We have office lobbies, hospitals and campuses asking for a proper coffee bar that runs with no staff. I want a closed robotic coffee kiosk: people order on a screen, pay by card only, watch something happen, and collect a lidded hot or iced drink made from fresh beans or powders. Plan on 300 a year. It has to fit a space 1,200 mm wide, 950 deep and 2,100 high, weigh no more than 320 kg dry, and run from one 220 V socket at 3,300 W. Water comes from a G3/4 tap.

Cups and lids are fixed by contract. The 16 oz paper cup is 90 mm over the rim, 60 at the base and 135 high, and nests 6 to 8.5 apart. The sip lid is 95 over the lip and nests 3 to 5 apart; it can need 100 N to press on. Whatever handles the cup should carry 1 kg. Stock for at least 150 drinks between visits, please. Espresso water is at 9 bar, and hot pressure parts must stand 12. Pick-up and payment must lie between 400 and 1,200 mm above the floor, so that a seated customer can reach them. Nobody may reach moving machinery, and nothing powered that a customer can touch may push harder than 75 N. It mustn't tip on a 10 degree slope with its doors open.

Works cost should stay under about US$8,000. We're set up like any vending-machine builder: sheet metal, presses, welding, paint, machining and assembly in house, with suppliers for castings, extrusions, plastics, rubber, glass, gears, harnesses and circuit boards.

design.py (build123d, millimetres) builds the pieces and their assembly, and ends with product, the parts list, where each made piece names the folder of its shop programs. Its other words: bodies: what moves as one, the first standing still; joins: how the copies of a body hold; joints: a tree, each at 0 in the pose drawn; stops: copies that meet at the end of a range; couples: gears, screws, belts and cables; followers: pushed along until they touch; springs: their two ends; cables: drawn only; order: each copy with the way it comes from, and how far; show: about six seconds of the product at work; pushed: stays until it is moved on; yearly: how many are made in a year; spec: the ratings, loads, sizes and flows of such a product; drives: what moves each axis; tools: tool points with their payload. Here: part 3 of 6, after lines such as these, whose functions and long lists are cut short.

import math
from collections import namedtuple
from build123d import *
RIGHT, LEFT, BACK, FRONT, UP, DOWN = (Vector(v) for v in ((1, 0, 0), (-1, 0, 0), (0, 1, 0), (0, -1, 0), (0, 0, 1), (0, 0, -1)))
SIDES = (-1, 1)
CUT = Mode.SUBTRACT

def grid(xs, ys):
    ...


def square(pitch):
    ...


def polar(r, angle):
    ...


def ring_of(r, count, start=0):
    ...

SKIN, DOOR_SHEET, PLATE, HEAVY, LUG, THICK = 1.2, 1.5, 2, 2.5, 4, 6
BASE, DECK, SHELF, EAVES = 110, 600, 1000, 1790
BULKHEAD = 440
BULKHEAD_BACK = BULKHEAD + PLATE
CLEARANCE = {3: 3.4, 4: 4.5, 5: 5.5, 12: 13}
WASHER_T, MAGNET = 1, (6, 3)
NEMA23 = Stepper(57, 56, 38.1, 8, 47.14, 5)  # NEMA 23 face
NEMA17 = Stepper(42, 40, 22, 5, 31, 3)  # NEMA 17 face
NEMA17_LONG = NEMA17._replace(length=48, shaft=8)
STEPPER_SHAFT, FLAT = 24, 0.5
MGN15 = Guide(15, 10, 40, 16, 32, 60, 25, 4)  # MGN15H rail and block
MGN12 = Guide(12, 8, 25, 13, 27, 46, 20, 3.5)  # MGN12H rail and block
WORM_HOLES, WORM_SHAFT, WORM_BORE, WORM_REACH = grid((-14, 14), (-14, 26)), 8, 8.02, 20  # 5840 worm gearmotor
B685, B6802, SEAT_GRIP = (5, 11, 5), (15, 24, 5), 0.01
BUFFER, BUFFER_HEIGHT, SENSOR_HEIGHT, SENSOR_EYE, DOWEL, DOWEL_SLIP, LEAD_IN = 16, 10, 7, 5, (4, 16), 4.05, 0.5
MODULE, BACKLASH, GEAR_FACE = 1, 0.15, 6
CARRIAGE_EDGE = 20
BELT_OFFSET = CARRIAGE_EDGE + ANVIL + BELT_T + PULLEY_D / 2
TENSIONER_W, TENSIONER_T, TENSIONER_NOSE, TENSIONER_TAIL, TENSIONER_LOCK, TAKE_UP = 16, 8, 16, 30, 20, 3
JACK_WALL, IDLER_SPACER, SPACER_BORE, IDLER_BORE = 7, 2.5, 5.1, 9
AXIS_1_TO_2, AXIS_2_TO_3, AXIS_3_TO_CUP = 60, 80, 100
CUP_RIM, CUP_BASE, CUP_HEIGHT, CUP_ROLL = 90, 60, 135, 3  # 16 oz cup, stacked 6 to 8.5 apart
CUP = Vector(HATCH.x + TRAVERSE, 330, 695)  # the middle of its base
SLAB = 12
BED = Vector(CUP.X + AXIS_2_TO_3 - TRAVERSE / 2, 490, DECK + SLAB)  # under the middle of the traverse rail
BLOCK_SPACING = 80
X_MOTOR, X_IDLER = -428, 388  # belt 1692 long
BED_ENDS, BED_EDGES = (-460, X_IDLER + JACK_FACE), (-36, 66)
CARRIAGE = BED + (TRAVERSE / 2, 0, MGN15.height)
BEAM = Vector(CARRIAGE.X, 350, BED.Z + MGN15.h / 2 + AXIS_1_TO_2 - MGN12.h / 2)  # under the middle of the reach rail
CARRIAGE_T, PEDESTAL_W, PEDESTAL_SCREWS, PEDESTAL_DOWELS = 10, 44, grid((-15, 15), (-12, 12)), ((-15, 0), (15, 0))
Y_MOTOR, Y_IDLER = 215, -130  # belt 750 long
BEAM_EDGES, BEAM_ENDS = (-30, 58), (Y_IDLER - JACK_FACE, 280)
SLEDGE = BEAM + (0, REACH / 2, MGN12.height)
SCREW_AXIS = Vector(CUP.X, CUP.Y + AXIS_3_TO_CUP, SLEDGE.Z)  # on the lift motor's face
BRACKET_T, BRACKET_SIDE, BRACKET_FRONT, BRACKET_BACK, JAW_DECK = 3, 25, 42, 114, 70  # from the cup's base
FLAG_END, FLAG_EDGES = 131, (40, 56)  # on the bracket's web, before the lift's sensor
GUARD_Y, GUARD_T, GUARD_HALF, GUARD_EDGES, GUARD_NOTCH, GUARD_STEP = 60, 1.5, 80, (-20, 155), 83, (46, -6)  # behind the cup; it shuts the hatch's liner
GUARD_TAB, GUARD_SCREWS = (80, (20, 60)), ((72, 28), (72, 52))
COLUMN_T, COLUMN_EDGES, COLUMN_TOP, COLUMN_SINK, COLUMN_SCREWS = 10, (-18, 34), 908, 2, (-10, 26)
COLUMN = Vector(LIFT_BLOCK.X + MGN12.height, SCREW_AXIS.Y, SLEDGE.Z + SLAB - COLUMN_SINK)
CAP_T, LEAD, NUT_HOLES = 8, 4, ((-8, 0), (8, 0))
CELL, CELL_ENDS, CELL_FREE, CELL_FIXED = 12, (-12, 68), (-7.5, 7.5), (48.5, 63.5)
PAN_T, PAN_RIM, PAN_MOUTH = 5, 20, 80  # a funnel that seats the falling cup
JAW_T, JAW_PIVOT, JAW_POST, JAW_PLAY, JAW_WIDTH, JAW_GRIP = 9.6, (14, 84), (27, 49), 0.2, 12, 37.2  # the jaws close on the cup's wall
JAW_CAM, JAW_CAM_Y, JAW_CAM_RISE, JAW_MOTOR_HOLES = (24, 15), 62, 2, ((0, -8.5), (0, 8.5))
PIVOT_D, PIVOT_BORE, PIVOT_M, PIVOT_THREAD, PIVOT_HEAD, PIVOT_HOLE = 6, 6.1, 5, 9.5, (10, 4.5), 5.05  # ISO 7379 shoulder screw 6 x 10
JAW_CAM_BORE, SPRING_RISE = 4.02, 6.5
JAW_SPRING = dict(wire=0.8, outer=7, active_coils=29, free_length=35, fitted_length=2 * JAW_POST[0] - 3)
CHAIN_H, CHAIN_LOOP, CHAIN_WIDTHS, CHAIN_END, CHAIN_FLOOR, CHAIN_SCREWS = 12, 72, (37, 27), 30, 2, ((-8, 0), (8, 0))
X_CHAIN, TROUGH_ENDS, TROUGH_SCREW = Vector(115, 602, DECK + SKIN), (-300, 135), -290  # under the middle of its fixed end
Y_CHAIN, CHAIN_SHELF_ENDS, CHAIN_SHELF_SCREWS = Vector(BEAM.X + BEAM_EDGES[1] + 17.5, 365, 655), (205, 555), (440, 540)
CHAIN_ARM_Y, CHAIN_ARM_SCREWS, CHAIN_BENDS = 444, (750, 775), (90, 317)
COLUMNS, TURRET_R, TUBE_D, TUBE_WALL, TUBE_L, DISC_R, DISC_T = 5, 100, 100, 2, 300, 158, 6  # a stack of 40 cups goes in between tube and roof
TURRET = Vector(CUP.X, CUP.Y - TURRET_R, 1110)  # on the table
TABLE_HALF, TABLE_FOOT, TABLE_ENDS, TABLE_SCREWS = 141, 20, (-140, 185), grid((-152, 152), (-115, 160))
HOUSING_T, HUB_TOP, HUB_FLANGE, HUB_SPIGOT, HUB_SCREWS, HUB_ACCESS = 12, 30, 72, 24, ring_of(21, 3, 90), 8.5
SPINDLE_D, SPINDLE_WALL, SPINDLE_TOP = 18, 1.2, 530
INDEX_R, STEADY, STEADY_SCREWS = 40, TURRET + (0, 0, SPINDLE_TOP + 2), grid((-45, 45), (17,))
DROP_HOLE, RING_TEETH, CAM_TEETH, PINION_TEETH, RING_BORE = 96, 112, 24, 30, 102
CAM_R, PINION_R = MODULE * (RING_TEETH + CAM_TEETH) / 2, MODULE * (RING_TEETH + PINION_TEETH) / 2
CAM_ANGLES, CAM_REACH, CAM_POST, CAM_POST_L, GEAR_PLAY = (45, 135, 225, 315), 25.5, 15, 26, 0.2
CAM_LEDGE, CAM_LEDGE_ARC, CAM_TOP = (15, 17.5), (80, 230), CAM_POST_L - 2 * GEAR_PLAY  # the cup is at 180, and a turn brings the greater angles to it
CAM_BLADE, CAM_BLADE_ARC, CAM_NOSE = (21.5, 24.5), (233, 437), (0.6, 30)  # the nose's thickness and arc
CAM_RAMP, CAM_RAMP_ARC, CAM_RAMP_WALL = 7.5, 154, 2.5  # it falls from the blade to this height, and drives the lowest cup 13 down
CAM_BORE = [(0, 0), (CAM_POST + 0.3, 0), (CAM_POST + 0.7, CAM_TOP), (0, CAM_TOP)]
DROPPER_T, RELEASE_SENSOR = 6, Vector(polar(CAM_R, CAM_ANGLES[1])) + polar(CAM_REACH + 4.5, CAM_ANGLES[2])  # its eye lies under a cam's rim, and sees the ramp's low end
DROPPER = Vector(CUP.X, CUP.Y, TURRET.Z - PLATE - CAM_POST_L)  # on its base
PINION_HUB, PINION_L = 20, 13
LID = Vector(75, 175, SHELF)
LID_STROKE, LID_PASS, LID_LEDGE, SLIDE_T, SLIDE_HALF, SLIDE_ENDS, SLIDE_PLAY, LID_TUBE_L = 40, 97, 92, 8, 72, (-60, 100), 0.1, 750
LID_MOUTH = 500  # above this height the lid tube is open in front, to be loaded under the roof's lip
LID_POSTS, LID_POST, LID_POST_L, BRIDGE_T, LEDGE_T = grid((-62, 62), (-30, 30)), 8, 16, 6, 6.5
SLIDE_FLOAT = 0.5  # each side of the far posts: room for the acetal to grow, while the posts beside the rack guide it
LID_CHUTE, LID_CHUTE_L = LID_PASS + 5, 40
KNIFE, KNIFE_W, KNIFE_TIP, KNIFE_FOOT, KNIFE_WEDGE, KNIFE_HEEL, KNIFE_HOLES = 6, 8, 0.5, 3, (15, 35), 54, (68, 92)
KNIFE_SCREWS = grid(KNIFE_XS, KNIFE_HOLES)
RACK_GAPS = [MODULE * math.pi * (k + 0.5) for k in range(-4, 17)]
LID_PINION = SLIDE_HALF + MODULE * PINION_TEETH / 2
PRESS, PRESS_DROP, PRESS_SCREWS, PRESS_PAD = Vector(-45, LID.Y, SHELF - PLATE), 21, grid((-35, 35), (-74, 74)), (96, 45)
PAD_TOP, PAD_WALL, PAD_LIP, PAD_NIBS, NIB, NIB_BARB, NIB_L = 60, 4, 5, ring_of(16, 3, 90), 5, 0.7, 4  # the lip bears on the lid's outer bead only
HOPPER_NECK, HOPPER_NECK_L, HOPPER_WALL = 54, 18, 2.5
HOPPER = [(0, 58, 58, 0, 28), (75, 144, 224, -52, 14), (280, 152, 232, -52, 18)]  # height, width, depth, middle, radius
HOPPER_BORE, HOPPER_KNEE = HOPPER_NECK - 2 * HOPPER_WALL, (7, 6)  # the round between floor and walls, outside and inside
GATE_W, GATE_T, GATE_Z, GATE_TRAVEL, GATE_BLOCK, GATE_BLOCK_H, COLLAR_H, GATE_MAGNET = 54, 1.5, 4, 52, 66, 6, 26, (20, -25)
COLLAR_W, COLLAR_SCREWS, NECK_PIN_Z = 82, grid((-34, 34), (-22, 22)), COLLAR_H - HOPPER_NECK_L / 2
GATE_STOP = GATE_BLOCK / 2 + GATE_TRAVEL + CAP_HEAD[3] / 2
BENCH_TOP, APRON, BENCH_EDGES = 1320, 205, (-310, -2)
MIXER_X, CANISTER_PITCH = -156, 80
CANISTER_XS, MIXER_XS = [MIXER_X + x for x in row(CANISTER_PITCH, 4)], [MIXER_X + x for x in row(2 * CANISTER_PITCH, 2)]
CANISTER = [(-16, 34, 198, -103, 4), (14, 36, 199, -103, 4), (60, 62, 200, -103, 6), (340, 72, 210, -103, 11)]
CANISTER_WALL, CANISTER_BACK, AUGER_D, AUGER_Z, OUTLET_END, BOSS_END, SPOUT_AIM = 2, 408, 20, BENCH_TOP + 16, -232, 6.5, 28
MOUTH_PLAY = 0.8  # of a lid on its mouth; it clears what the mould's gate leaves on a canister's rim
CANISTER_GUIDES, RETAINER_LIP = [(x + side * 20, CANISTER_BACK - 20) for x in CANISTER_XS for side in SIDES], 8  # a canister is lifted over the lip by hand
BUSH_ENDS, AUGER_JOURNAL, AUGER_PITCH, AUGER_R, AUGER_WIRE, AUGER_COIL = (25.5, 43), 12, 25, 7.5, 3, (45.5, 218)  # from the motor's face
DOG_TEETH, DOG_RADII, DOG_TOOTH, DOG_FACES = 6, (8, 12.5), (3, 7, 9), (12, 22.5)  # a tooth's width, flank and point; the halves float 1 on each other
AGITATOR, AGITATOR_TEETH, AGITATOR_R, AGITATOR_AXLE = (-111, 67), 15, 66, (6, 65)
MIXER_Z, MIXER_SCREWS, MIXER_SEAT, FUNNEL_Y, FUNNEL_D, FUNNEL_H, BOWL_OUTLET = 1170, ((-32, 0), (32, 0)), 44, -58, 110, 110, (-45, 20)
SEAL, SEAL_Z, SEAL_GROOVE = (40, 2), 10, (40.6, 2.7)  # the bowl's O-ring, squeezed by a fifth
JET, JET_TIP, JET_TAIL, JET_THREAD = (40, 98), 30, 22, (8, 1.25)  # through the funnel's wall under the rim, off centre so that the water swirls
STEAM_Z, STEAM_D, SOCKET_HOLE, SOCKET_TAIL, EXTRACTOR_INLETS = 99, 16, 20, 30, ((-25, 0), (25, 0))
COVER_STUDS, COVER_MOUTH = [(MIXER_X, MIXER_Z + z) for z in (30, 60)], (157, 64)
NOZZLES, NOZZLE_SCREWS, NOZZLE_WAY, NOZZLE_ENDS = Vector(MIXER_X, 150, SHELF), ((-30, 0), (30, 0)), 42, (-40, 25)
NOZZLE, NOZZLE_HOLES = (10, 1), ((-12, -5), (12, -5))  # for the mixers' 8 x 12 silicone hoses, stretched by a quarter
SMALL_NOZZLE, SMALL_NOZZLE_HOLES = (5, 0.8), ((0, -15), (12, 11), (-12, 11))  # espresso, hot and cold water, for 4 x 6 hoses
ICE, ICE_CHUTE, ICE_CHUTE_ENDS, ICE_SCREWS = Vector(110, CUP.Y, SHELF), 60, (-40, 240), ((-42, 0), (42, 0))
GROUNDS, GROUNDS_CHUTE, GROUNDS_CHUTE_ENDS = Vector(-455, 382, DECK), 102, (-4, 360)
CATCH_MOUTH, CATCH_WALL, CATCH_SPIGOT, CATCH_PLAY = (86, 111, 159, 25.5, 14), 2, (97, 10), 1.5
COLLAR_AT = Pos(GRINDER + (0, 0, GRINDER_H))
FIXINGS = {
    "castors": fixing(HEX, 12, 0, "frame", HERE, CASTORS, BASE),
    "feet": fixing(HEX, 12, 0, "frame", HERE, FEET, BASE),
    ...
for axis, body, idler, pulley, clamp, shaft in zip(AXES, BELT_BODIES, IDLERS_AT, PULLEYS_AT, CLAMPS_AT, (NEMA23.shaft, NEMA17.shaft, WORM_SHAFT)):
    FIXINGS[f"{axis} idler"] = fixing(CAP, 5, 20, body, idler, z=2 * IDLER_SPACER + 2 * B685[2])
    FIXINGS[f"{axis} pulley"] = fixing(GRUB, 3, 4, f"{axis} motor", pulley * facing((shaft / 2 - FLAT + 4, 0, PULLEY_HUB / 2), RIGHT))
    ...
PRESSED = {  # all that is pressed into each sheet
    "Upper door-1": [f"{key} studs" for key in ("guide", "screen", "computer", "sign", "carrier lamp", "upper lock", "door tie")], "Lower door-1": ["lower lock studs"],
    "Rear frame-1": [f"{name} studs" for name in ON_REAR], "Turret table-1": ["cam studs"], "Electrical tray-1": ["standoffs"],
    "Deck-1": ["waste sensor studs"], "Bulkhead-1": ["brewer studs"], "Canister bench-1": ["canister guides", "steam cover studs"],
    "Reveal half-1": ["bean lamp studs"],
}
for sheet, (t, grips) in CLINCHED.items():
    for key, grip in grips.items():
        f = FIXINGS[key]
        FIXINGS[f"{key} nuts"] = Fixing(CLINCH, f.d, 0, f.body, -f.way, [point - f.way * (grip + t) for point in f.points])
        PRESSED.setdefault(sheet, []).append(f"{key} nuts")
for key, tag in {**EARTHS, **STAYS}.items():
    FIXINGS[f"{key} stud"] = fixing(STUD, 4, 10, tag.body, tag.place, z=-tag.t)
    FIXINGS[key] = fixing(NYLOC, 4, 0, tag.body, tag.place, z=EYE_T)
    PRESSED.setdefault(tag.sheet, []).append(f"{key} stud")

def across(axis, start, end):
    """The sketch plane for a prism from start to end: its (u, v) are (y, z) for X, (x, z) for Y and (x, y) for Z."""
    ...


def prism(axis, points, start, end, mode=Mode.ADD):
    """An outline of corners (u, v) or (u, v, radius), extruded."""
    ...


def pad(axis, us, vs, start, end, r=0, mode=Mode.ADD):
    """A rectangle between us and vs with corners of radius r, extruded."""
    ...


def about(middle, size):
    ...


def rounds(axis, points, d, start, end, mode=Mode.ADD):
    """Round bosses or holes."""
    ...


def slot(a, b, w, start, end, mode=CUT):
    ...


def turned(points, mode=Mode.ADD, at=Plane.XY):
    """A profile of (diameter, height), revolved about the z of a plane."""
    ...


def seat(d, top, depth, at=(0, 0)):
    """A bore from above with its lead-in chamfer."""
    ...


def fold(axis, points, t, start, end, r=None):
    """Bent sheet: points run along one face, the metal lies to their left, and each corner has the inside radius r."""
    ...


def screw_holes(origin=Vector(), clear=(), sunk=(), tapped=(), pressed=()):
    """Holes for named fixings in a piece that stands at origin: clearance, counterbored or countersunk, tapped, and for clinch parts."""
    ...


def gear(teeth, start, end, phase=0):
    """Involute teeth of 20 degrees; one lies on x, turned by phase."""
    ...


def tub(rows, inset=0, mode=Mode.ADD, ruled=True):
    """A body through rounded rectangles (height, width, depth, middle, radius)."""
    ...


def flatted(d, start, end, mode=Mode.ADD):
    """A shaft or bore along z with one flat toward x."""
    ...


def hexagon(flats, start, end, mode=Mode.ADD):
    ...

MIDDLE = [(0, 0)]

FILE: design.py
def make_block(guide):
    ends = about(0, guide.block_l)
    with BuildPart() as block:
        pad("X", about(0, guide.block_w), (3, guide.height), *ends)
        pad("X", about(0, guide.w + 0.06), (0, guide.h + 0.03), *ends, mode=CUT)
        for side in SIDES:
            pad("X", about(side * guide.w / 2, 1.94), (guide.h - 3.47, guide.h - 1.53), *ends)
        rounds("Z", square(guide.holes), 3, guide.height - guide.depth, guide.height, CUT)
    return block.part


def make_stepper(size):
    a, b = size.side / 2, size.side / 2 - 4
    with BuildPart() as motor:
        prism("Z", [(b, -a), (a, -b), (a, b), (b, a), (-b, a), (-a, b), (-a, -b), (-b, -a)], -size.length, -8)
        pad("Z", (-a, a), (-a, a), -8, 0, 3)
        rounds("Z", MIDDLE, size.pilot - 0.05, 0, 1.6)
        pad("Y", about(0, 16), (2 - size.length, 11 - size.length), a, a + 6)  # keyed socket
        rounds("Z", MIDDLE, size.shaft + 0.06, -10, 1.6, CUT)
        rounds("Z", MIDDLE, size.side * 0.6 + 0.4, 7.9 - size.length, -7.9, CUT)
        rounds("Z", square(size.holes), size.screw, -7, 0, CUT)
    return motor.part


def stepper_rotor(size):
    rounds("Z", MIDDLE, size.side * 0.6, 8 - size.length, -8)
    rounds("Z", MIDDLE, size.shaft, -8, 4)


def make_stepper_rotor(size):
    with BuildPart() as rotor:
        stepper_rotor(size)
        flatted(size.shaft, 4, STEPPER_SHAFT)
    return rotor.part


def make_worm_motor():
    with BuildPart() as motor:
        pad("Z", (-20, 20), (-20, 38), -36, 0, 4)
        rounds("Y", [(0, -18)], 31, 38, 95)
        rounds("Z", MIDDLE, WORM_SHAFT + 0.06, -10, 0, CUT)
        rounds("Z", MIDDLE, 22.4, -24.1, -9.9, CUT)
        rounds("Z", WORM_HOLES, 4, -8, 0, CUT)
    return motor.part


def make_worm_shaft():
    with BuildPart() as shaft:
        rounds("Z", MIDDLE, 22, -24, -10)
        rounds("Z", MIDDLE, WORM_SHAFT, -10, 2)
        flatted(WORM_SHAFT, 2, WORM_REACH)
    return shaft.part


def race(size):
    return size[0] + 0.32 * (size[1] - size[0])


def make_inner_ring(size):
    with BuildPart() as ring:
        turned([(size[0], 0), (race(size), 0), (race(size), size[2]), (size[0], size[2])])
    return ring.part


def make_outer_ring(size):
    _, d, w = size
    with BuildPart() as ring:
        turned([(race(size) + 0.4, 0), (d - 0.6, 0), (d, 0.3), (d, w - 0.3), (d - 0.6, w), (race(size) + 0.4, w)])
    return ring.part


# ================================================================ cup carrier
def make_bed():
    with BuildPart() as bed:
        pad("Z", BED_ENDS, BED_EDGES, -SLAB, 0, 4)
        seat(NEMA23.pilot, 0, SLAB, (X_MOTOR, BELT_OFFSET))
        pad("Z", (X_IDLER - TENSIONER_TAIL - TAKE_UP, X_IDLER + TENSIONER_NOSE + TAKE_UP), about(BELT_OFFSET, TENSIONER_W + 0.2), -TENSIONER_T, 0, 4, CUT)
        screw_holes(BED, ("traverse jack",), ("bed", "traverse motor"), ("traverse rail", "traverse tensioner", "traverse buffers", "traverse sensors"))
    return bed.part


def make_traverse_carriage():
    top = BEAM.Z - SLAB - CARRIAGE.Z
    with BuildPart() as carriage:
        pad("Z", about(0, BLOCK_SPACING + MGN15.block_l), about(0, 2 * CARRIAGE_EDGE), 0, CARRIAGE_T)
        pad("Z", about(0, PEDESTAL_W), about(0, 2 * CARRIAGE_EDGE), CARRIAGE_T, top)
        rounds("Z", PEDESTAL_DOWELS, DOWEL[0], top - DOWEL[1] / 2, top, CUT)
        rounds("Z", PEDESTAL_DOWELS, DOWEL[0] - 0.2, top - DOWEL[1] / 2 - 2, top, CUT)  # drilled past the reamer
        screw_holes(CARRIAGE, sunk=("traverse blocks",), tapped=("beam", "traverse clamp"))
    return carriage.part


def make_reach_beam():
    with BuildPart() as beam:
        prism("Z", [(BEAM_EDGES[0] + 14, BEAM_ENDS[0], 4), (BEAM_EDGES[1] - 10, BEAM_ENDS[0], 4), (BEAM_EDGES[1], 60, 20), (BEAM_EDGES[1], BEAM_ENDS[1], 4),
                    (8, BEAM_ENDS[1], 4), (BEAM_EDGES[0], 165, 10), (BEAM_EDGES[0], 60, 20)], -SLAB, 0)
        seat(NEMA17.pilot, 0, SLAB, (BELT_OFFSET, Y_MOTOR))
        pad("Z", about(BELT_OFFSET, TENSIONER_W + 0.2), (Y_IDLER - TENSIONER_NOSE - TAKE_UP, Y_IDLER + TENSIONER_TAIL + TAKE_UP), -TENSIONER_T, 0, 4, CUT)
        rounds("Z", [(x, y + CARRIAGE.Y - BEAM.Y) for x, y in PEDESTAL_DOWELS], DOWEL_SLIP, -SLAB, 0, CUT)
        screw_holes(BEAM, ("reach jack",), ("beam", "reach motor"), ("reach rail", "reach tensioner", "reach buffers", "reach sensors", "beam chain end", "chain shelf"))
    return beam.part

def make_reach_carriage():
    column, offset = COLUMN.X - SCREW_AXIS.X, SLEDGE.Y - SCREW_AXIS.Y
    edge, front, back = AXIS_2_TO_3 + CARRIAGE_EDGE, -23, offset + MGN12.block_l / 2
    with BuildPart() as carriage:
        prism("Z", [(front, front, 4), (column + 20, front, 10), (edge, offset - 23, 4), (edge, back, 4), (20, back, 10), (front, -front, 4)], 0, SLAB)
        pad("Z", about(column + COLUMN_T / 2, COLUMN_T + 0.06), (front, back), SLAB - COLUMN_SINK, SLAB, mode=CUT)  # locates the column
        seat(NEMA17.pilot, SLAB, SLAB)
        screw_holes(SCREW_AXIS, ("column",), ("reach block", "lift motor"), ("reach clamp",))
    return carriage.part


def make_column():
    with BuildPart() as column:
        pad("X", COLUMN_EDGES, (0, COLUMN_TOP - COLUMN.Z), 0, COLUMN_T)
        rounds("X", [(CHAIN_ARM_Y - COLUMN.Y, z - COLUMN.Z) for z in CHAIN_ARM_SCREWS], 4, 0, COLUMN_T, CUT)
        screw_holes(COLUMN, tapped=("column", "lift cap", "lift rail", "lift buffers", "lift sensors", "column tie"))
    return column.part


def make_lift_cap():
    column, (front, back) = COLUMN.X - SCREW_AXIS.X, COLUMN_EDGES
    with BuildPart() as cap:
        prism("Z", [(-14, -14, 10), (column + COLUMN_T, front, 2), (column + COLUMN_T, back, 2), (column - 4, back, 6), (-14, 14, 10)], 0, CAP_T)
        rounds("Z", MIDDLE, IDLER_BORE, 0, CAP_T, CUT)
        seat(B685[1] - SEAT_GRIP, CAP_T, B685[2])
        screw_holes(Vector(SCREW_AXIS.X, SCREW_AXIS.Y, COLUMN_TOP), clear=("lift cap",))
    return cap.part


def make_lead_screw():
    top = COLUMN_TOP + CAP_T - SCREW_AXIS.Z
    with BuildPart() as screw:
        stepper_rotor(NEMA17_LONG)
        rounds("Z", MIDDLE, NEMA17_LONG.shaft, 4, top - B685[2] - 1)
        rounds("Z", MIDDLE, B685[0], 4, top)  # journal, under the thread's core
    return screw.part


def make_lead_nut():
    with BuildPart() as nut:
        turned([(8, 0), (22, 0), (22, -4), (11, -4), (11, -15), (8, -15)])
        rounds("Z", NUT_HOLES, 3, -4, 0, CUT)
    return nut.part


def make_lift_bracket():
    with BuildPart() as bracket:
        fold("Y", [(-10, -PAN_T), (BRACKET_SIDE, -PAN_T), (BRACKET_SIDE, JAW_DECK), (-BRACKET_SIDE, JAW_DECK)], BRACKET_T, BRACKET_FRONT, BRACKET_BACK)
        pad("X", (74, BRACKET_BACK + 10), (-20, 17), -BRACKET_SIDE, BRACKET_SIDE, 3, CUT)  # clears the reach carriage
        web = BRACKET_SIDE - BRACKET_T, BRACKET_SIDE
        pad("X", (BRACKET_BACK, FLAG_END), FLAG_EDGES, *web)
        rounds("X", GUARD_SCREWS, 3, *web, CUT)
        cut = JAW_DECK - BRACKET_T, JAW_DECK, CUT
        rounds("Z", [(0, AXIS_3_TO_CUP)], 8.6, *cut)
        rounds("Z", [(0, JAW_CAM_Y)], 7.2, *cut)
        rounds("Z", [(side * JAW_PIVOT[0], JAW_PIVOT[1]) for side in SIDES], PIVOT_HOLE, *cut)
        screw_holes(CUP, clear=("lift block", "lead nut", "jaw motor", "load cell"))
    return bracket.part


def make_hatch_guard():
    (low, top), (step, over_rail), notch, (tab, tab_edges) = GUARD_EDGES, GUARD_STEP, BRACKET_SIDE + 2 * GUARD_T, GUARD_TAB
    with BuildPart() as guard:
        prism("Y", [(-GUARD_HALF, low, 5), (-notch, low, 3), (-notch, GUARD_NOTCH, 3), (notch, GUARD_NOTCH, 3), (notch, low, 3), (step, low, 3), (step, over_rail, 3),
                    (GUARD_HALF, over_rail, 5), (GUARD_HALF, top, 5), (-GUARD_HALF, top, 5)], GUARD_Y, GUARD_Y + GUARD_T)
        fold("Z", [(BRACKET_SIDE, tab), (BRACKET_SIDE, GUARD_Y), (notch + 5, GUARD_Y)], GUARD_T, *tab_edges)
        screw_holes(CUP, clear=("guard",), pressed=PRESSED["Hatch guard-1"])
    return guard.part


def make_chain_end(width):
    with BuildPart() as bracket:  # the cables are tied to its comb
        pad("Z", about(0, CHAIN_END), about(0, width), 0, CHAIN_H)
        pad("Z", about(0, CHAIN_END), about(0, width - 6), CHAIN_FLOOR, CHAIN_H, mode=CUT)
        rounds("Z", CHAIN_SCREWS, CLEARANCE[4], 0, CHAIN_FLOOR, CUT)
    return bracket.part


def make_chain_trough():
    near, far = about(X_CHAIN.Y, CHAIN_WIDTHS[0] + 4 * SKIN + 1)
    with BuildPart() as trough:
        fold("X", [(near, DECK + CHAIN_H), (near, DECK), (far, DECK), (far, DECK + CHAIN_H)], SKIN, *TROUGH_ENDS)
        screw_holes(clear=("trough", "deck chain end"))
    return trough.part


def chain_angle(x, top, floor, ends):
    """Screwed to a face at x; its floor carries the reach chain."""
    fold("Y", [(x, top), (x, floor - PLATE), (Y_CHAIN.X + CHAIN_WIDTHS[1] / 2 + 2, floor - PLATE)], PLATE, *ends)


def make_chain_shelf():
    with BuildPart() as shelf:
        chain_angle(BEAM.X + BEAM_EDGES[1], BEAM.Z, Y_CHAIN.Z, CHAIN_SHELF_ENDS)
        screw_holes(clear=("chain shelf",), pressed=PRESSED["Chain shelf-1"])
    return shelf.part


def make_chain_arm():
    with BuildPart() as arm:
        chain_angle(COLUMN.X + COLUMN_T, CHAIN_ARM_SCREWS[1] + 8, Y_CHAIN.Z + CHAIN_LOOP, about(CHAIN_ARM_Y, CHAIN_END + 4))
        screw_holes(clear=("chain arm",), pressed=PRESSED["Chain arm-1"])
    return arm.part


def make_load_cell():
    with BuildPart() as cell:
        pad("X", CELL_ENDS, (-PAN_T - CELL, -PAN_T), *about(0, CELL))
        rounds("X", [(sum(CELL_ENDS) / 2 + y, -PAN_T - CELL / 2) for y in (-3.5, 3.5)], 8, *about(0, CELL), CUT)
        rounds("Z", grid((0,), CELL_FREE), 4, -PAN_T - CELL, -PAN_T, CUT)
        screw_holes(CUP, clear=("load cell",))
    return cell.part


def make_cup_pan():
    with BuildPart() as dish:
        turned([(0, -PAN_T), (28, -PAN_T), (30, -3), (PAN_MOUTH - 4, -3), (PAN_MOUTH + 3, 2), (PAN_MOUTH + 3, PAN_RIM), (PAN_MOUTH, PAN_RIM), (CUP_BASE + 1, 0), (0, 0)])
        screw_holes(CUP, sunk=("cup pan",))
    return dish.part


def make_jaw():
    (x, y), (post_x, post_y), half = JAW_PIVOT, JAW_POST, JAW_WIDTH / 2
    with BuildPart() as jaw:
        with BuildSketch() as outline:
            Circle(JAW_GRIP + 10)
            Polygon((0, 0), polar(100, -30), (100, 100), (x - half, 100), (x - half, 0), align=None, mode=Mode.INTERSECT)
            with Locations((x, (y + 30) / 2)):
                SlotCenterToCenter(y - 30, JAW_WIDTH, rotation=90)
            Polygon((x, 20), (post_x + half, 20), (post_x + half, post_y + half), (x, post_y + half), align=None)  # ear for the spring's post
            Circle(JAW_GRIP, mode=CUT)
            for corner, r in (((x + half, post_y + half), 5.5), ((post_x + half, post_y + half), half), ((post_x + half, JAW_GRIP), 8)):
                fillet(outline.vertices().sort_by_distance((*corner, 0))[0], r)
            fillet(outline.vertices().sort_by(Axis.Y)[:2], 4)
        extrude(amount=JAW_T / 2, both=True)
        rounds("Z", [JAW_PIVOT], PIVOT_BORE, -JAW_T, JAW_T, CUT)
        rounds("Z", [JAW_POST], 3, -JAW_T, JAW_T, CUT)
    return jaw.part


def make_jaw_pivot():
    shoulder, (head, high) = JAW_T + 2 * JAW_PLAY, PIVOT_HEAD
    with BuildPart() as screw:
        turned([(0, -PIVOT_THREAD), (PIVOT_M, -PIVOT_THREAD), (PIVOT_M, 0), (PIVOT_D, 0), (PIVOT_D, shoulder), (head, shoulder), (head, shoulder + high), (0, shoulder + high)])
        hexagon(3, shoulder + 2, shoulder + high, CUT)
    return screw.part


def make_jaw_cam():
    length, width = JAW_CAM
    with BuildPart() as cam:
        slot(((width - length) / 2, 0), ((length - width) / 2, 0), width, 0, 7, Mode.ADD)
        rounds("Z", MIDDLE, JAW_CAM_BORE, 0, 7, CUT)
        rounds("X", [(0, 3.5)], 3, 0, length / 2, CUT)
    return cam.part


def make_jaw_spring():
    with BuildPart() as spring:
        inner, length = JAW_SPRING["outer"] - 2 * JAW_SPRING["wire"], JAW_SPRING["fitted_length"]
        turned([(inner, 0), (JAW_SPRING["outer"], 0), (JAW_SPRING["outer"], length), (inner, length)])
    return spring.part


def make_jaw_motor():
    with BuildPart() as motor:
        turned([(0, -56), (24.4, -56), (24.4, -25), (25, -25), (25, 0), (7, 0), (7, 2.5), (4.06, 2.5), (4.06, -5.9), (10.4, -5.9), (10.4, -10.1), (0, -10.1)])
        rounds("Z", JAW_MOTOR_HOLES, 3, -5, 0, CUT)
    return motor.part


def make_jaw_motor_shaft():
    with BuildPart() as shaft:
        turned([(0, -10), (10, -10), (10, -6), (4, -6), (4, 4), (0, 4)])
        flatted(4, 4, 12)
    return shaft.part


def make_cup():
    wall, under = CUP_RIM - 2 * CUP_ROLL, CUP_HEIGHT - CUP_ROLL
    with BuildPart() as cup:
        turned([(0, 5), (CUP_BASE - 0.5, 5), (CUP_BASE - 1.6, 0), (CUP_BASE, 0), (wall, under), (CUP_RIM, under), (CUP_RIM, CUP_HEIGHT), (wall - 1, CUP_HEIGHT), (CUP_BASE - 0.3, 5.8), (0, 5.8)])
    return cup.part


def make_dowel(size=DOWEL):
    d, length = size
    with BuildPart() as pin:
        turned([(0, 0), (0.8 * d, 0), (d, 0.1 * d), (d, length - 0.1 * d), (0.8 * d, length), (0, length)])
    return pin.part


# ================================================================ cup dispenser
def make_turret_table():
    foot, low = TABLE_HALF + TABLE_FOOT, SHELF + PLATE - TURRET.Z
    with BuildPart() as table:
        fold("Y", [(foot, low), (TABLE_HALF, low), (TABLE_HALF, 0), (-TABLE_HALF, 0), (-TABLE_HALF, low), (-foot, low)], PLATE, *TABLE_ENDS)
        rounds("Z", [(0, TURRET_R)], DROP_HOLE, -PLATE, 0, CUT)
        rounds("Z", MIDDLE, 12, -PLATE, 0, CUT)
        rounds("Z", [(-INDEX_R, -37)], 12, -PLATE, 0, CUT)  # for the sensor's lead
        screw_holes(TURRET, clear=("table", "turret motor"), pressed=PRESSED["Turret table-1"])
    return table.part


def make_turret_steady():
    back = BULKHEAD - STEADY.Y
    with BuildPart() as arm:  # its post stands in the spindle and takes a push on the tubes off the bearings; slots set it to the axis
        fold("X", [(-20, 0), (back, 0), (back, 30)], PLATE, -60, 60)
        prism("Z", [(-20, -20, 8), (20, -20, 8), (60, back - 20), (60, back), (-60, back), (-60, back - 20)], 0, 30, Mode.INTERSECT)
        slot((0, -2), (0, 2), CLEARANCE[4], 0, PLATE)
        with BuildSketch(across("Y", back - PLATE, back)) as slots:
            with Locations(*STEADY_SCREWS):
                SlotCenterToCenter(4, CLEARANCE[4])
        extrude(slots.sketch, PLATE, mode=CUT)
    return arm.part


def make_turret_housing():
    with BuildPart() as housing:
        pad("Z", (-21, 21), (-33, 21), 0, HOUSING_T, 5)
        rounds("Z", MIDDLE, 21, 0, HOUSING_T, CUT)
        seat(B6802[1] - SEAT_GRIP, HOUSING_T, 2 * B6802[2])
        screw_holes(TURRET, clear=("turret motor",))
    return housing.part


def make_turret_hub():
    low, journal, neck, flange, top = HOUSING_T - 2 * B6802[2], B6802[0], 17.8, HUB_TOP - 6, HUB_TOP + HUB_SPIGOT
    spigot, shoulder = SPINDLE_D - 2 * SPINDLE_WALL - 0.1, HUB_TOP + DISC_T
    with BuildPart() as hub:
        turned([(WORM_SHAFT + 1, low), (journal - 1, low), (journal, low + 0.5), (journal, HOUSING_T), (neck, HOUSING_T), (neck, flange), (HUB_FLANGE, flange), (HUB_FLANGE, HUB_TOP),
                (SPINDLE_D, HUB_TOP), (SPINDLE_D, shoulder), (spigot, shoulder), (spigot, top - LEAD_IN), (spigot - 1, top), (WORM_BORE, top), (WORM_BORE, low + LEAD_IN)])
        rounds("Z", HUB_SCREWS, 4, flange, HUB_TOP, CUT)
        # the motor's screws go in through the flange, once the hub has centred the housing on the shaft
        rounds("Z", [(p.X - TURRET.X, p.Y - TURRET.Y) for p in FIXINGS["turret motor"].points], HUB_ACCESS, flange, HUB_TOP, CUT)
        rounds("X", [(0, WORM_REACH - PLATE - 3)], 4, -neck, 0, CUT)
    return hub.part


def make_turret_disc():
    with BuildPart() as disc:
        rounds("Z", MIDDLE, 2 * DISC_R, 0, DISC_T)
        rounds("Z", ring_of(TURRET_R, COLUMNS, 90), TUBE_D + 0.2, 0, DISC_T, CUT)
        rounds("Z", MIDDLE, SPINDLE_D + 0.3, 0, DISC_T, CUT)
        rounds("Z", ring_of(INDEX_R, COLUMNS, 180), 6, 0, DISC_T, CUT)  # one stands over the sensor for each column
        rounds("Z", HUB_SCREWS, 4.8, 0, DISC_T, CUT)
    return disc.part


def tube(d, wall, start, end):
    turned([(d - 2 * wall, start), (d, start), (d, end), (d - 2 * wall, end)])


def make_magazine_tube():
    with BuildPart() as column:
        tube(TUBE_D, TUBE_WALL, 0, TUBE_L)
    return column.part


def make_turret_spindle():
    with BuildPart() as spindle:  # carries the steady above the cups, and clear of the tubes' mouths
        tube(SPINDLE_D, SPINDLE_WALL, HUB_TOP + DISC_T, SPINDLE_TOP)
    return spindle.part


def make_dropper_base():
    with BuildPart() as base:
        pad("Z", (-88, 94), (-62, 62), -DROPPER_T, 0, 12)
        rounds("Z", MIDDLE, RING_BORE - 0.3, 0, GEAR_FACE + GEAR_PLAY)
        seat(DROP_HOLE, GEAR_FACE + GEAR_PLAY, 20)
        rounds("Z", [(PINION_R, 0)], 9, -DROPPER_T, 0, CUT)
        rounds("Z", [(RELEASE_SENSOR.X, RELEASE_SENSOR.Y)], 3, -DROPPER_T, 0, CUT)
        screw_holes(DROPPER, ("dropper",), ("release motor",))
    return base.part


def make_ring_gear():
    with BuildPart() as ring:
        gear(RING_TEETH, 0, GEAR_FACE)
        rounds("Z", MIDDLE, RING_BORE, 0, GEAR_FACE, CUT)
    return ring.part


def make_pinion():
    with BuildPart() as pinion:
        gear(PINION_TEETH, 0, GEAR_FACE, 180 / PINION_TEETH)
        rounds("Z", MIDDLE, PINION_HUB, GEAR_FACE, PINION_L)
        seat(WORM_BORE, PINION_L, PINION_L)
        rounds("X", [(0, PINION_L - 3.5)], 3, 0, PINION_HUB / 2, CUT)
    return pinion.part


def sector(points, start, end):
    """A profile of (diameter, height), revolved from one angle to another."""
    with BuildSketch(Plane((0, 0, 0), (*polar(1, start), 0), (*polar(1, start - 90), 0))) as profile:
        Polygon(*((d / 2, z) for d, z in points), align=None)
    revolve(profile.sketch, Axis.Z, end - start)


def make_release_cam():
    (low, high), (under, over), (edge, nose) = CAM_LEDGE, CAM_BLADE, CAM_NOSE
    rim, hub, inside = 2 * CAM_REACH, MODULE * (CAM_TEETH + 2) + 0.4, 2 * (CAM_REACH - CAM_RAMP_WALL)
    end = polar(CAM_REACH, CAM_RAMP_ARC / 2)[1]
    with BuildPart() as ramp:  # strips the lowest cup off the stack
        sector([(inside + 0.5, CAM_RAMP), (rim - 0.3, CAM_RAMP), (rim, under), (inside, under)], *about(0, CAM_RAMP_ARC))
        prism("X", [(-end, under), (end, CAM_RAMP), (-end, CAM_RAMP)], 0, CAM_REACH + 1, CUT)
        with BuildPart(mode=Mode.PRIVATE) as draft:
            prism("X", [(0, under), (-0.3, CAM_RAMP), (0, CAM_RAMP)], hub / 2, CAM_REACH + 1)
        add(Rot(0, 0, CAM_RAMP_ARC / 2) * draft.part, mode=CUT)
    with BuildPart() as blade:  # its nose is a wedge that enters between the two lowest rims and takes the stack
        sector([(18, under), (rim, under), (rim - 0.1, over), (18, over)], *CAM_BLADE_ARC)
        with BuildPart(mode=Mode.PRIVATE) as wedge:
            prism("X", [(0, under + edge), (polar(CAM_REACH, nose)[1], over), (0, over)], hub / 2 + 0.5, CAM_REACH + 1)
        add(Rot(0, 0, CAM_BLADE_ARC[0]) * wedge.part, mode=CUT)
    with BuildPart() as cam:
        gear(CAM_TEETH, 0, GEAR_FACE, 180 / CAM_TEETH)
        turned([(0, GEAR_FACE), (hub - 0.3, GEAR_FACE), (hub, high), (20, high), (19.7, CAM_TOP), (0, CAM_TOP)])
        sector([(18, low), (rim, low), (rim, high), (18, high)], *CAM_LEDGE_ARC)  # the ledge under the lowest rim
        sector([(18, high), (hub, high), (hub + 0.2, under), (18, under)], *CAM_BLADE_ARC)
        add([blade.part, ramp.part])
        turned(CAM_BORE, CUT)
    return cam.part


def make_cam_post():
    with BuildPart() as spacer:
        turned([(CLEARANCE[4], 0), (CAM_POST - 1, 0), (CAM_POST, 0.5), (CAM_POST, CAM_POST_L - 0.5), (CAM_POST - 1, CAM_POST_L), (CLEARANCE[4], CAM_POST_L)])
    return spacer.part


# ================================================================ lid dispenser
def make_lid_slide(toothed=True):
    tip, flank = SLIDE_HALF + MODULE, math.tan(math.radians(20))
    with BuildPart() as slide:
        pad("Z", (-SLIDE_HALF, tip), SLIDE_ENDS, 0, SLIDE_T, 5)
        slot((0, 0), (0, LID_STROKE), LID_PASS, LEDGE_T, SLIDE_T)
        slot((0, 0), (0, LID_STROKE), LID_LEDGE, 0, LEDGE_T)
        rounds("Z", [(0, LID_STROKE)], LID_PASS, 0, LEDGE_T, CUT)
        for x, y in LID_POSTS:
            play = SLIDE_PLAY if x > 0 else SLIDE_FLOAT
            slot((x, y + play), (x, y + LID_STROKE - play), LID_POST + 2 * play, 0, SLIDE_T)
        rounds("Z", KNIFE_SCREWS, 3, 0, SLIDE_T, CUT)
        gap = (math.pi * MODULE / 2 + BACKLASH) / 2
        for y in RACK_GAPS * toothed:
            prism("Z", [(SLIDE_HALF + x, y + side * (gap + x * flank)) for x, side in ((-1.25 * MODULE, -1), (2, -1), (2, 1), (-1.25 * MODULE, 1))], 0, SLIDE_T, CUT)
    return slide.part


def make_lid_knife():
    (tip, full), tail = KNIFE_WEDGE, SLIDE_ENDS[1] - 2
    with BuildPart() as knife:  # its tip enters over the lowest lid's lip, and its wedge lifts the stack off that lid
        prism("X", [(tip, 0), (tail, 0), (tail, KNIFE_FOOT), (KNIFE_HEEL + 5, KNIFE_FOOT, 4), (KNIFE_HEEL, KNIFE), (full, KNIFE), (tip, KNIFE_TIP)], *about(0, KNIFE_W))
        rounds("Z", grid((0,), KNIFE_HOLES), CLEARANCE[3], 0, KNIFE_FOOT, CUT)
    return knife.part


def make_lid_post():
    collar = SLIDE_T + 2 * SLIDE_PLAY
    with BuildPart() as spacer:
        turned([(CLEARANCE[4], 0), (LID_POST - 0.6, 0), (LID_POST, 0.3), (LID_POST, collar), (14, collar), (14, LID_POST_L), (CLEARANCE[4], LID_POST_L)])
    return spacer.part


def make_lid_bridge():
    top = LID_POST_L + BRIDGE_T
    with BuildPart() as bridge:
        pad("Z", (-SLIDE_HALF, LID_PINION + 23), (-60, 60), LID_POST_L, top, 10)
        seat(TUBE_D + 0.2, top, BRIDGE_T)
        rounds("Z", [(LID_PINION, 0)], 9, LID_POST_L, top, CUT)
        screw_holes(LID, sunk=("lid bridge", "lid motor"))
    return bridge.part


def make_lid_tube():
    with BuildPart() as column:
        tube(TUBE_D, TUBE_WALL, 0, LID_TUBE_L)
        pad("X", (-TUBE_D, 0), (LID_MOUTH, LID_TUBE_L + 20), *about(0, TUBE_D + 2), 10, CUT)
    return column.part


def make_lid_chute():
    with BuildPart() as chute:  # guides the falling lid on to the cup's rim
        tube(LID_CHUTE, 2, -LID_CHUTE_L, 0)
    return chute.part


def make_press_plate():
    low = PLATE - PRESS_DROP
    with BuildPart() as plate:
        fold("X", [(84, 0), (60, 0), (60, low), (-60, low), (-60, 0), (-84, 0)], PLATE, -52, 52)
        rounds("Z", PAD_NIBS, NIB, low - PLATE, low, CUT)
        screw_holes(PRESS, clear=("press plate",))
    return plate.part


def pad_inside(mode=CUT):
    d, high = PRESS_PAD
    mouth = d - 2 * PAD_LIP
    turned([(0, -high), (mouth, -high), (mouth - 0.5, PAD_WALL - high), (PAD_TOP - PAD_WALL, -PAD_WALL), (0, -PAD_WALL)], mode)


def make_press_pad():
    d, high = PRESS_PAD
    with BuildPart() as cushion:  # a bell of food-grade silicone; it gives way to a doubled or cocked lid while the load cell stops the lift, and pulls off for washing
        turned([(0, 0), (PAD_TOP, 0), (d - 0.5, PAD_LIP - high), (d, -high), (0, -high)])
        pad_inside()
        for at in PAD_NIBS:  # they button into the plate
            turned([(0, 0), (NIB, 0), (NIB, PLATE), (NIB + 2 * NIB_BARB, PLATE), (NIB - 1.5, PLATE + NIB_L), (0, PLATE + NIB_L)], at=Plane((*at, 0)))
    return cushion.part


# ================================================================ drinks
def hopper_bowl(rows, inset, knee, mode):
    """Floor and walls, and between them a round that runs knee along each."""
    throat, corner, mouth = rows

    def toward(end, share):
        return tuple(a + (b - a) * share for a, b in zip(corner, end))

    low, high = toward(throat, knee / math.hypot(corner[0] - throat[0], (corner[1] - throat[1]) / 2)), toward(mouth, knee / (mouth[0] - corner[0]))
    middle = tuple((a + 2 * b + c) / 4 for a, b, c in zip(low, corner, high))
    with BuildPart(mode=Mode.PRIVATE) as bowl:
        tub([throat, low], inset)
        tub([low, middle, high], inset, ruled=False)
        tub([high, mouth], inset)
    add(bowl.part, mode=mode)


def hopper_outside():
    hopper_bowl(HOPPER, 0, HOPPER_KNEE[0], Mode.ADD)
    turned([(0, 0), (HOPPER_NECK, 0), (HOPPER_NECK - 0.5, -HOPPER_NECK_L), (0, -HOPPER_NECK_L)])


def hopper_inside(mode=CUT):
    hopper_bowl([(z + 2, *rest) for z, *rest in HOPPER[:-1]] + HOPPER[-1:], HOPPER_WALL, HOPPER_KNEE[1], mode)
    turned([(0, 2), (HOPPER_BORE, 2), (HOPPER_BORE - 0.5, -HOPPER_NECK_L), (0, -HOPPER_NECK_L)], mode)


def make_hopper(drilled=True):
    with BuildPart() as hopper:
        hopper_outside()
        hopper_inside()
        if drilled:  # for the tips of the socket's two screws
            rounds("X", [(0, NECK_PIN_Z - COLLAR_H)], CLEARANCE[4], *about(0, HOPPER_NECK + 2), CUT)
    return hopper.part


def make_gate_collar(grooved=True):
    block = about(0, GATE_BLOCK)
    with BuildPart() as collar:  # food-grade acetal, like the socket; the two unscrew for washing
        pad("Z", about(0, COLLAR_W), block, 0, GATE_BLOCK_H, 3)
        rounds("Z", MIDDLE, HOPPER_NECK, -HOPPER_NECK_L, 0)
        rounds("Z", MIDDLE, HOPPER_BORE, -HOPPER_NECK_L, GATE_BLOCK_H, CUT)
        if grooved:
            pad("Z", about(0, GATE_W + 0.6), block, GATE_Z, GATE_BLOCK_H, mode=CUT)
        rounds("Z", [GATE_MAGNET], MAGNET[0] - 0.1, 0, GATE_BLOCK_H, CUT)  # the magnet's drag keeps the gate where it is set
        screw_holes(COLLAR_AT.position, clear=("gate collar",))
    return collar.part


def make_hopper_socket():
    with BuildPart() as socket:  # covers the gate; two screws pin the hopper's neck in it
        pad("Z", about(0, COLLAR_W), about(0, GATE_BLOCK), GATE_BLOCK_H, COLLAR_H, 3)
        rounds("Z", MIDDLE, HOPPER_BORE, GATE_BLOCK_H, COLLAR_H, CUT)
        seat(HOPPER_NECK + 0.2, COLLAR_H, HOPPER_NECK_L)
        rounds("Z", COLLAR_SCREWS, 4, GATE_BLOCK_H, COLLAR_H, CUT)
        rounds("X", [(0, NECK_PIN_Z)], 4, *about(0, COLLAR_W), CUT)
    return socket.part


def make_hopper_gate():
    half, front, grip, tail = GATE_W / 2, -GATE_BLOCK / 2, GATE_BLOCK / 2, GATE_STOP + 6
    with BuildPart() as gate:  # pulled out, it shuts the hopper
        prism("Z", [(-grip, front - 26, 8), (grip, front - 26, 8), (grip, front), (half, front), (half, tail, 5), (-half, tail, 5), (-half, front), (-grip, front)], 0, GATE_T)
        for y, d in ((0, HOPPER_BORE), (front - 13, 16), (GATE_STOP, CLEARANCE[3])):
            rounds("Z", [(0, y)], d, 0, GATE_T, CUT)
    return gate.part


def lid_rows(mouth):
    """The outside and the inside of a lid that slips over a mouth; its rim is the first row."""
    _, w, depth, middle, r = mouth
    grown = lambda z, more: (z, w + 2 * more, depth + 2 * more, middle, r + more)
    return [grown(-12, MOUTH_PLAY + 2.3), grown(2, MOUTH_PLAY + 2)], [grown(-12, MOUTH_PLAY + 0.3), grown(0, MOUTH_PLAY)]


def make_lid(mouth):
    outside, inside = lid_rows(mouth)
    with BuildPart() as lid:
        tub(outside)
        tub(inside, mode=CUT)
    return lid.part


def along_y(y=0, z=0):
    return Plane((0, y, z), RIGHT, BACK)


def canister_outside():
    tub(CANISTER)
    turned([(0, OUTLET_END), (24, OUTLET_END), (24.7, -201), (0, -201)], at=along_y())
    turned([(0, -5), (25, -5), (24.7, BOSS_END), (0, BOSS_END)], at=along_y())


def canister_inside(mode=CUT):
    tub([(CANISTER[0][0] + CANISTER_WALL, *CANISTER[0][1:]), *CANISTER[1:]], CANISTER_WALL, mode)


CANISTER_BORES = ([(0, OUTLET_END), (AUGER_D + 1, OUTLET_END), (AUGER_D + 0.3, -196), (0, -196)], [(0, -10), (AUGER_D + 0.3, -10), (AUGER_D + 0.7, BOSS_END), (0, BOSS_END)])


def make_canister(drilled=True):
    with BuildPart() as canister:
        canister_outside()
        canister_inside()
        for bore in CANISTER_BORES:
            turned(bore, CUT, along_y())
        if drilled:
            rounds("X", [AGITATOR], AGITATOR_AXLE[0] - 0.1, *about(0, CANISTER_PITCH), CUT)
    return canister.part


def dog_teeth(face, way, phase=0):
    """Pointed teeth on a face, which find their gaps at any angle."""
    width, flank, point = DOG_TOOTH
    with BuildPart() as tooth:
        prism("X", [(y, face + way * z) for y, z in ((-width / 2, 0), (width / 2, 0), (width / 2, flank), (0, point), (-width / 2, flank))], DOG_RADII[0], DOG_RADII[1] - 0.2)
    add([Rot(0, 0, phase + 360 * k / DOG_TEETH) * tooth.part for k in range(DOG_TEETH)])


def make_doser_dog():
    face = DOG_FACES[0]
    with BuildPart() as dog:
        turned([(0, 3), (13, 3), (13, face - 3), (2 * DOG_RADII[1], face - 3), (2 * DOG_RADII[1], face), (13, face), (13, WORM_REACH), (0, WORM_REACH)])
        dog_teeth(face, 1)
        flatted(WORM_SHAFT - 0.04, 3, WORM_REACH, CUT)
    return dog.part


def make_auger_bush():
    (outer, inner), boss = BUSH_ENDS, BULKHEAD_BACK - CANISTER_BACK - BOSS_END
    with BuildPart() as bush:  # snaps into the canister, and keeps the auger and the powder in it
        turned([(AUGER_JOURNAL + 0.1, outer), (25, outer), (25, boss), (AUGER_D + 0.6, boss), (AUGER_D + 0.3, inner - 3), (AUGER_D + 1.3, inner - 3), (AUGER_D - 0.6, inner), (AUGER_JOURNAL + 0.1, inner)])
    return bush.part


def make_auger():
    face, (outer, inner), (start, length) = DOG_FACES[1], BUSH_ENDS, AUGER_COIL
    driven = 2 * math.degrees(math.atan(DOG_TOOTH[0] / 2 / DOG_RADII[0]))  # its teeth lie against those of the dog
    with BuildPart() as auger:
        turned([(0, face), (2 * DOG_RADII[1], face), (2 * DOG_RADII[1], outer - 0.2), (AUGER_JOURNAL, outer - 0.2), (AUGER_JOURNAL, inner + 0.2), (AUGER_D - 1, inner + 0.2), (AUGER_D - 1, start + 2.5), (0, start + 2.5)])
        dog_teeth(face, -1, driven + 0.05)
        with BuildLine() as coil:
            Helix(AUGER_PITCH, length, AUGER_R, (0, 0, start), lefthand=True)  # feeds toward the spout
        with BuildSketch(Plane(coil.line @ 0, z_dir=coil.line % 0)):
            Circle(AUGER_WIRE / 2)
        sweep(is_frenet=True)
    return auger.part


def make_agitator():
    rim, (axle, length), disc = AGITATOR_R - 12, AGITATOR_AXLE, about(0, 3)
    with BuildPart() as wheel:  # the auger's coil turns it, and it breaks the bridges in the powder
        tube(2 * rim, 5, *disc)
        for count, (inner, outer) in ((AGITATOR_TEETH, (rim - 2, AGITATOR_R - 1.5)), (AGITATOR_TEETH // 3, (3, rim - 3))):  # teeth and spokes
            for a, b in zip(ring_of(inner, count), ring_of(outer, count)):
                slot(a, b, 3, *disc, Mode.ADD)
        rounds("Z", MIDDLE, axle + 5, *about(0, length - 9))
        rounds("Z", MIDDLE, axle + 0.2, *about(0, length), CUT)
    return wheel.part


# bodies of revolution of a moulding: plane, outside, inside
SPOUT = [(along_y(), [(0, 18), (28.4, 18), (27.4, -24), (0, -28)], [(0, 18), (24.31, 18), (23.91, 0), (23.4, -22.4), (0, -25.8)]),
         (Plane((0, -12, 0)), [(0, 0), (21, 0), (22, -52), (0, -52)], [(0, -3), (17, -3), (18, -52), (0, -52)])]

# the funnel's feed falls toward the whipper; all must pass round its disc to the outlet, which lies behind it at the lowest point
BOWL = [(Plane.XY, [(0, 4.5), (MIXER_SEAT + 4.8, 4.5), (MIXER_SEAT + 3.4, 33.5), (28.4, 39), (24.6, 82), (0, 86)],
         [(0, 4.5), (MIXER_SEAT + 1.8, 4.5), (MIXER_SEAT, 7), (MIXER_SEAT - 0.9, 32), (24.2, 37), (20.6, 80.4), (0, 84)]),
        (Plane((0, 0, -FUNNEL_Y), RIGHT, BACK), [(0, 0), (24, 0), (25, 32), (FUNNEL_D - 2, 88), (FUNNEL_D, FUNNEL_H), (0, FUNNEL_H)],
         [(0, 4), (20, 4), (21, 33), (FUNNEL_D - 6, 89), (FUNNEL_D - 4, FUNNEL_H), (0, FUNNEL_H)]),
        (Plane((0, 0, BOWL_OUTLET[1]), RIGHT, FRONT), [(0, 22), (11, 22), (10.5, -BOWL_OUTLET[0]), (0, -BOWL_OUTLET[0])], [(0, 18), (6.5, 18), (7, -BOWL_OUTLET[0]), (0, -BOWL_OUTLET[0])]),
        # the steam is drawn off under the rim by a spigot, whose socket keeps the bowl from turning
        (Plane((0, STEAM_Z, 0)), [(0, -10), (STEAM_D - 0.3, -10), (STEAM_D, 5), (0, 5)], [(0, -10), (STEAM_D - 3, -10), (STEAM_D - 3.4, 9), (0, 9)]),
        (Plane((*JET, 0)), [], [(0, 0), (7.5, 0), (7.5, JET_TIP + 6), (0, JET_TIP + 6)])]


def hollow(bodies):
    for plane, outside, _ in bodies:
        if outside:
            turned(outside, at=plane)
    for plane, _, inside in bodies:
        turned(inside, CUT, plane)


def make_spout():
    with BuildPart() as spout:
        hollow(SPOUT)
    return spout.part


def make_mixer_bowl():
    with BuildPart() as bowl:
        hollow(BOWL)
    return bowl.part


def make_mixer_motor():
    spigot, floor, (low, high) = MIXER_SEAT - 0.4, SEAL_GROOVE[0], about(SEAL_Z, SEAL_GROOVE[1])
    with BuildPart() as motor:
        pad("Z", (-39, 39), (-26, 26), 0, 4, 12)
        turned([(0, -70), (36, -70), (36, 4), (MIXER_SEAT + 4, 4), (MIXER_SEAT + 4, 4.5), (spigot, 4.5), (spigot, low), (floor, low), (floor, high), (spigot, high), (spigot - 0.2, 15), (spigot - 2, 16), (0, 16)])
        turned([(0, -55.1), (20.4, -55.1), (20.4, -19.9), (4.06, -19.9), (4.06, 16), (0, 16)], CUT)
        rounds("Z", MIXER_SCREWS, CLEARANCE[4], 0, 4, CUT)
    return motor.part


def make_bowl_seal():
    bore, cord = SEAL
    with BuildPart() as ring:
        Torus((bore + cord) / 2, cord / 2)
    return ring.part


def make_water_jet():
    with BuildPart() as jet:
        turned([(4, -JET_TAIL), (5.5, -JET_TAIL), (6.5, 3 - JET_TAIL), (6, 3 - JET_TAIL), (6, -11), (JET_THREAD[0], -11), (JET_THREAD[0], 0), (13, 0), (13, 3), (6, 3), (6, JET_TIP), (4, JET_TIP)])
    return jet.part


def make_whipper():
    with BuildPart() as whipper:
        turned([(0, -55), (20, -55), (20, -20), (4, -20), (4, 23.5), (MIXER_SEAT - 6, 23.5), (MIXER_SEAT - 6, 25.5), (8, 30.5), (0, 30.5)])
        for angle in (0, 90):
            slot(polar(16, angle), polar(-16, angle), 2, 24.5, 30.5, Mode.ADD)
    return whipper.part


def make_steam_socket():
    bore = STEAM_D + 0.6
    with BuildPart() as socket:
        turned([(bore + 2, 1.5), (SOCKET_HOLE + 4, 1.5), (SOCKET_HOLE + 4, 0), (SOCKET_HOLE, 0), (SOCKET_HOLE, -PLATE), (SOCKET_HOLE + 1.2, -PLATE), (SOCKET_HOLE - 0.6, -6), (SOCKET_HOLE - 0.6, -13),
                (STEAM_D, -13), (STEAM_D, -SOCKET_TAIL), (STEAM_D - 3, -SOCKET_TAIL), (STEAM_D - 3, -11), (bore, -11), (bore, 0.5)])
    return socket.part


def make_steam_cover():
    top, lip, half = MIXER_Z + FUNNEL_H + 0.3 + SKIN, APRON + FUNNEL_Y - FUNNEL_D / 2 - 0.5 - SKIN, CANISTER_PITCH + FUNNEL_D / 2 + 3
    with BuildPart() as cover:  # the extractor draws air down past the spouts through its mouths; its lip holds the bowls on their seats
        fold("X", [(APRON - 2 * SKIN, top), (lip, top), (lip, top - 14)], SKIN, *about(MIXER_X, 2 * half))
        fold("X", [(APRON, COVER_STUDS[0][1] - 10), (APRON, top), (APRON - 20, top)], SKIN, *about(MIXER_X, 40))
        rounds("Z", grid(MIXER_XS, COVER_MOUTH[:1]), COVER_MOUTH[1], top - SKIN, top, CUT)
        rounds("Y", COVER_STUDS, CLEARANCE[4], APRON - SKIN, APRON, CUT)
    return cover.part


def make_retainer():
    with BuildPart() as strip:
        pad("Y", BENCH_EDGES, (BENCH_TOP - 22, BENCH_TOP + RETAINER_LIP), APRON - PLATE, APRON, 3)
        for x in CANISTER_XS:
            pad("Y", about(x, 26), (AUGER_Z - 13, AUGER_Z + 30), APRON - PLATE, APRON, 12.5, CUT)
        screw_holes(clear=("retainer",))
    return strip.part


def make_nozzle_block():
    with BuildPart() as block:
        pad("Z", (-38, 38), (-26, 26), 0, PLATE, 8)
        for (d, _), holes in ((NOZZLE, NOZZLE_HOLES), (SMALL_NOZZLE, SMALL_NOZZLE_HOLES)):
            rounds("Z", holes, d + 0.2, 0, PLATE, CUT)
        rounds("Z", NOZZLE_SCREWS, CLEARANCE[4], 0, PLATE, CUT)
    return block.part


def make_nozzle(size=NOZZLE):
    with BuildPart() as nozzle:
        tube(*size, *NOZZLE_ENDS)
    return nozzle.part


def make_chute(d, ends):
    with BuildPart() as chute:
        tube(d, 1.5, *ends)
    return chute.part


def make_ice_collar():
    with BuildPart() as collar:
        pad("Z", (-51, 51), (-38, 38), 0, PLATE, 20)
        rounds("Z", MIDDLE, ICE_CHUTE + 0.3, 0, PLATE, CUT)
        rounds("Z", ICE_SCREWS, CLEARANCE[4], 0, PLATE, CUT)
    return collar.part


def make_grounds_collar():
    with BuildPart() as collar:
        tube(GROUNDS_CHUTE + 20, 9.85, 0, PLATE)
    return collar.part


def catch_row(z, inset=0):
    """The grounds funnel's section at a height above the chute."""
    throat = (0, GROUNDS_CHUTE, GROUNDS_CHUTE, 0, GROUNDS_CHUTE / 2 - 0.5)
    _, w, depth, middle, r = (low + (high - low) * z / CATCH_MOUTH[0] for low, high in zip(throat, CATCH_MOUTH))
    return z, w - 2 * inset, depth - 2 * inset, middle, r - inset


def catch_spigot(inset=0):
    d, length = CATCH_SPIGOT
    return [(z, size, size, 0, size / 2 - 0.5) for z, size in ((-length, d - 0.6 - 2 * inset), (0, d - 2 * inset))]


def catch_inside(mode=CUT):
    tub([*catch_spigot(CATCH_WALL), catch_row(2 * CATCH_WALL, CATCH_WALL), catch_row(CATCH_MOUTH[0], CATCH_WALL)], mode=mode)


def make_grounds_funnel():
    with BuildPart() as funnel:  # catches the puck and the brewer's drips; its shoulder stands on the chute, and it lifts out for washing once the brewer is off
        tub([catch_row(0), CATCH_MOUTH])
        tub(catch_spigot())
        catch_inside()
    return funnel.part
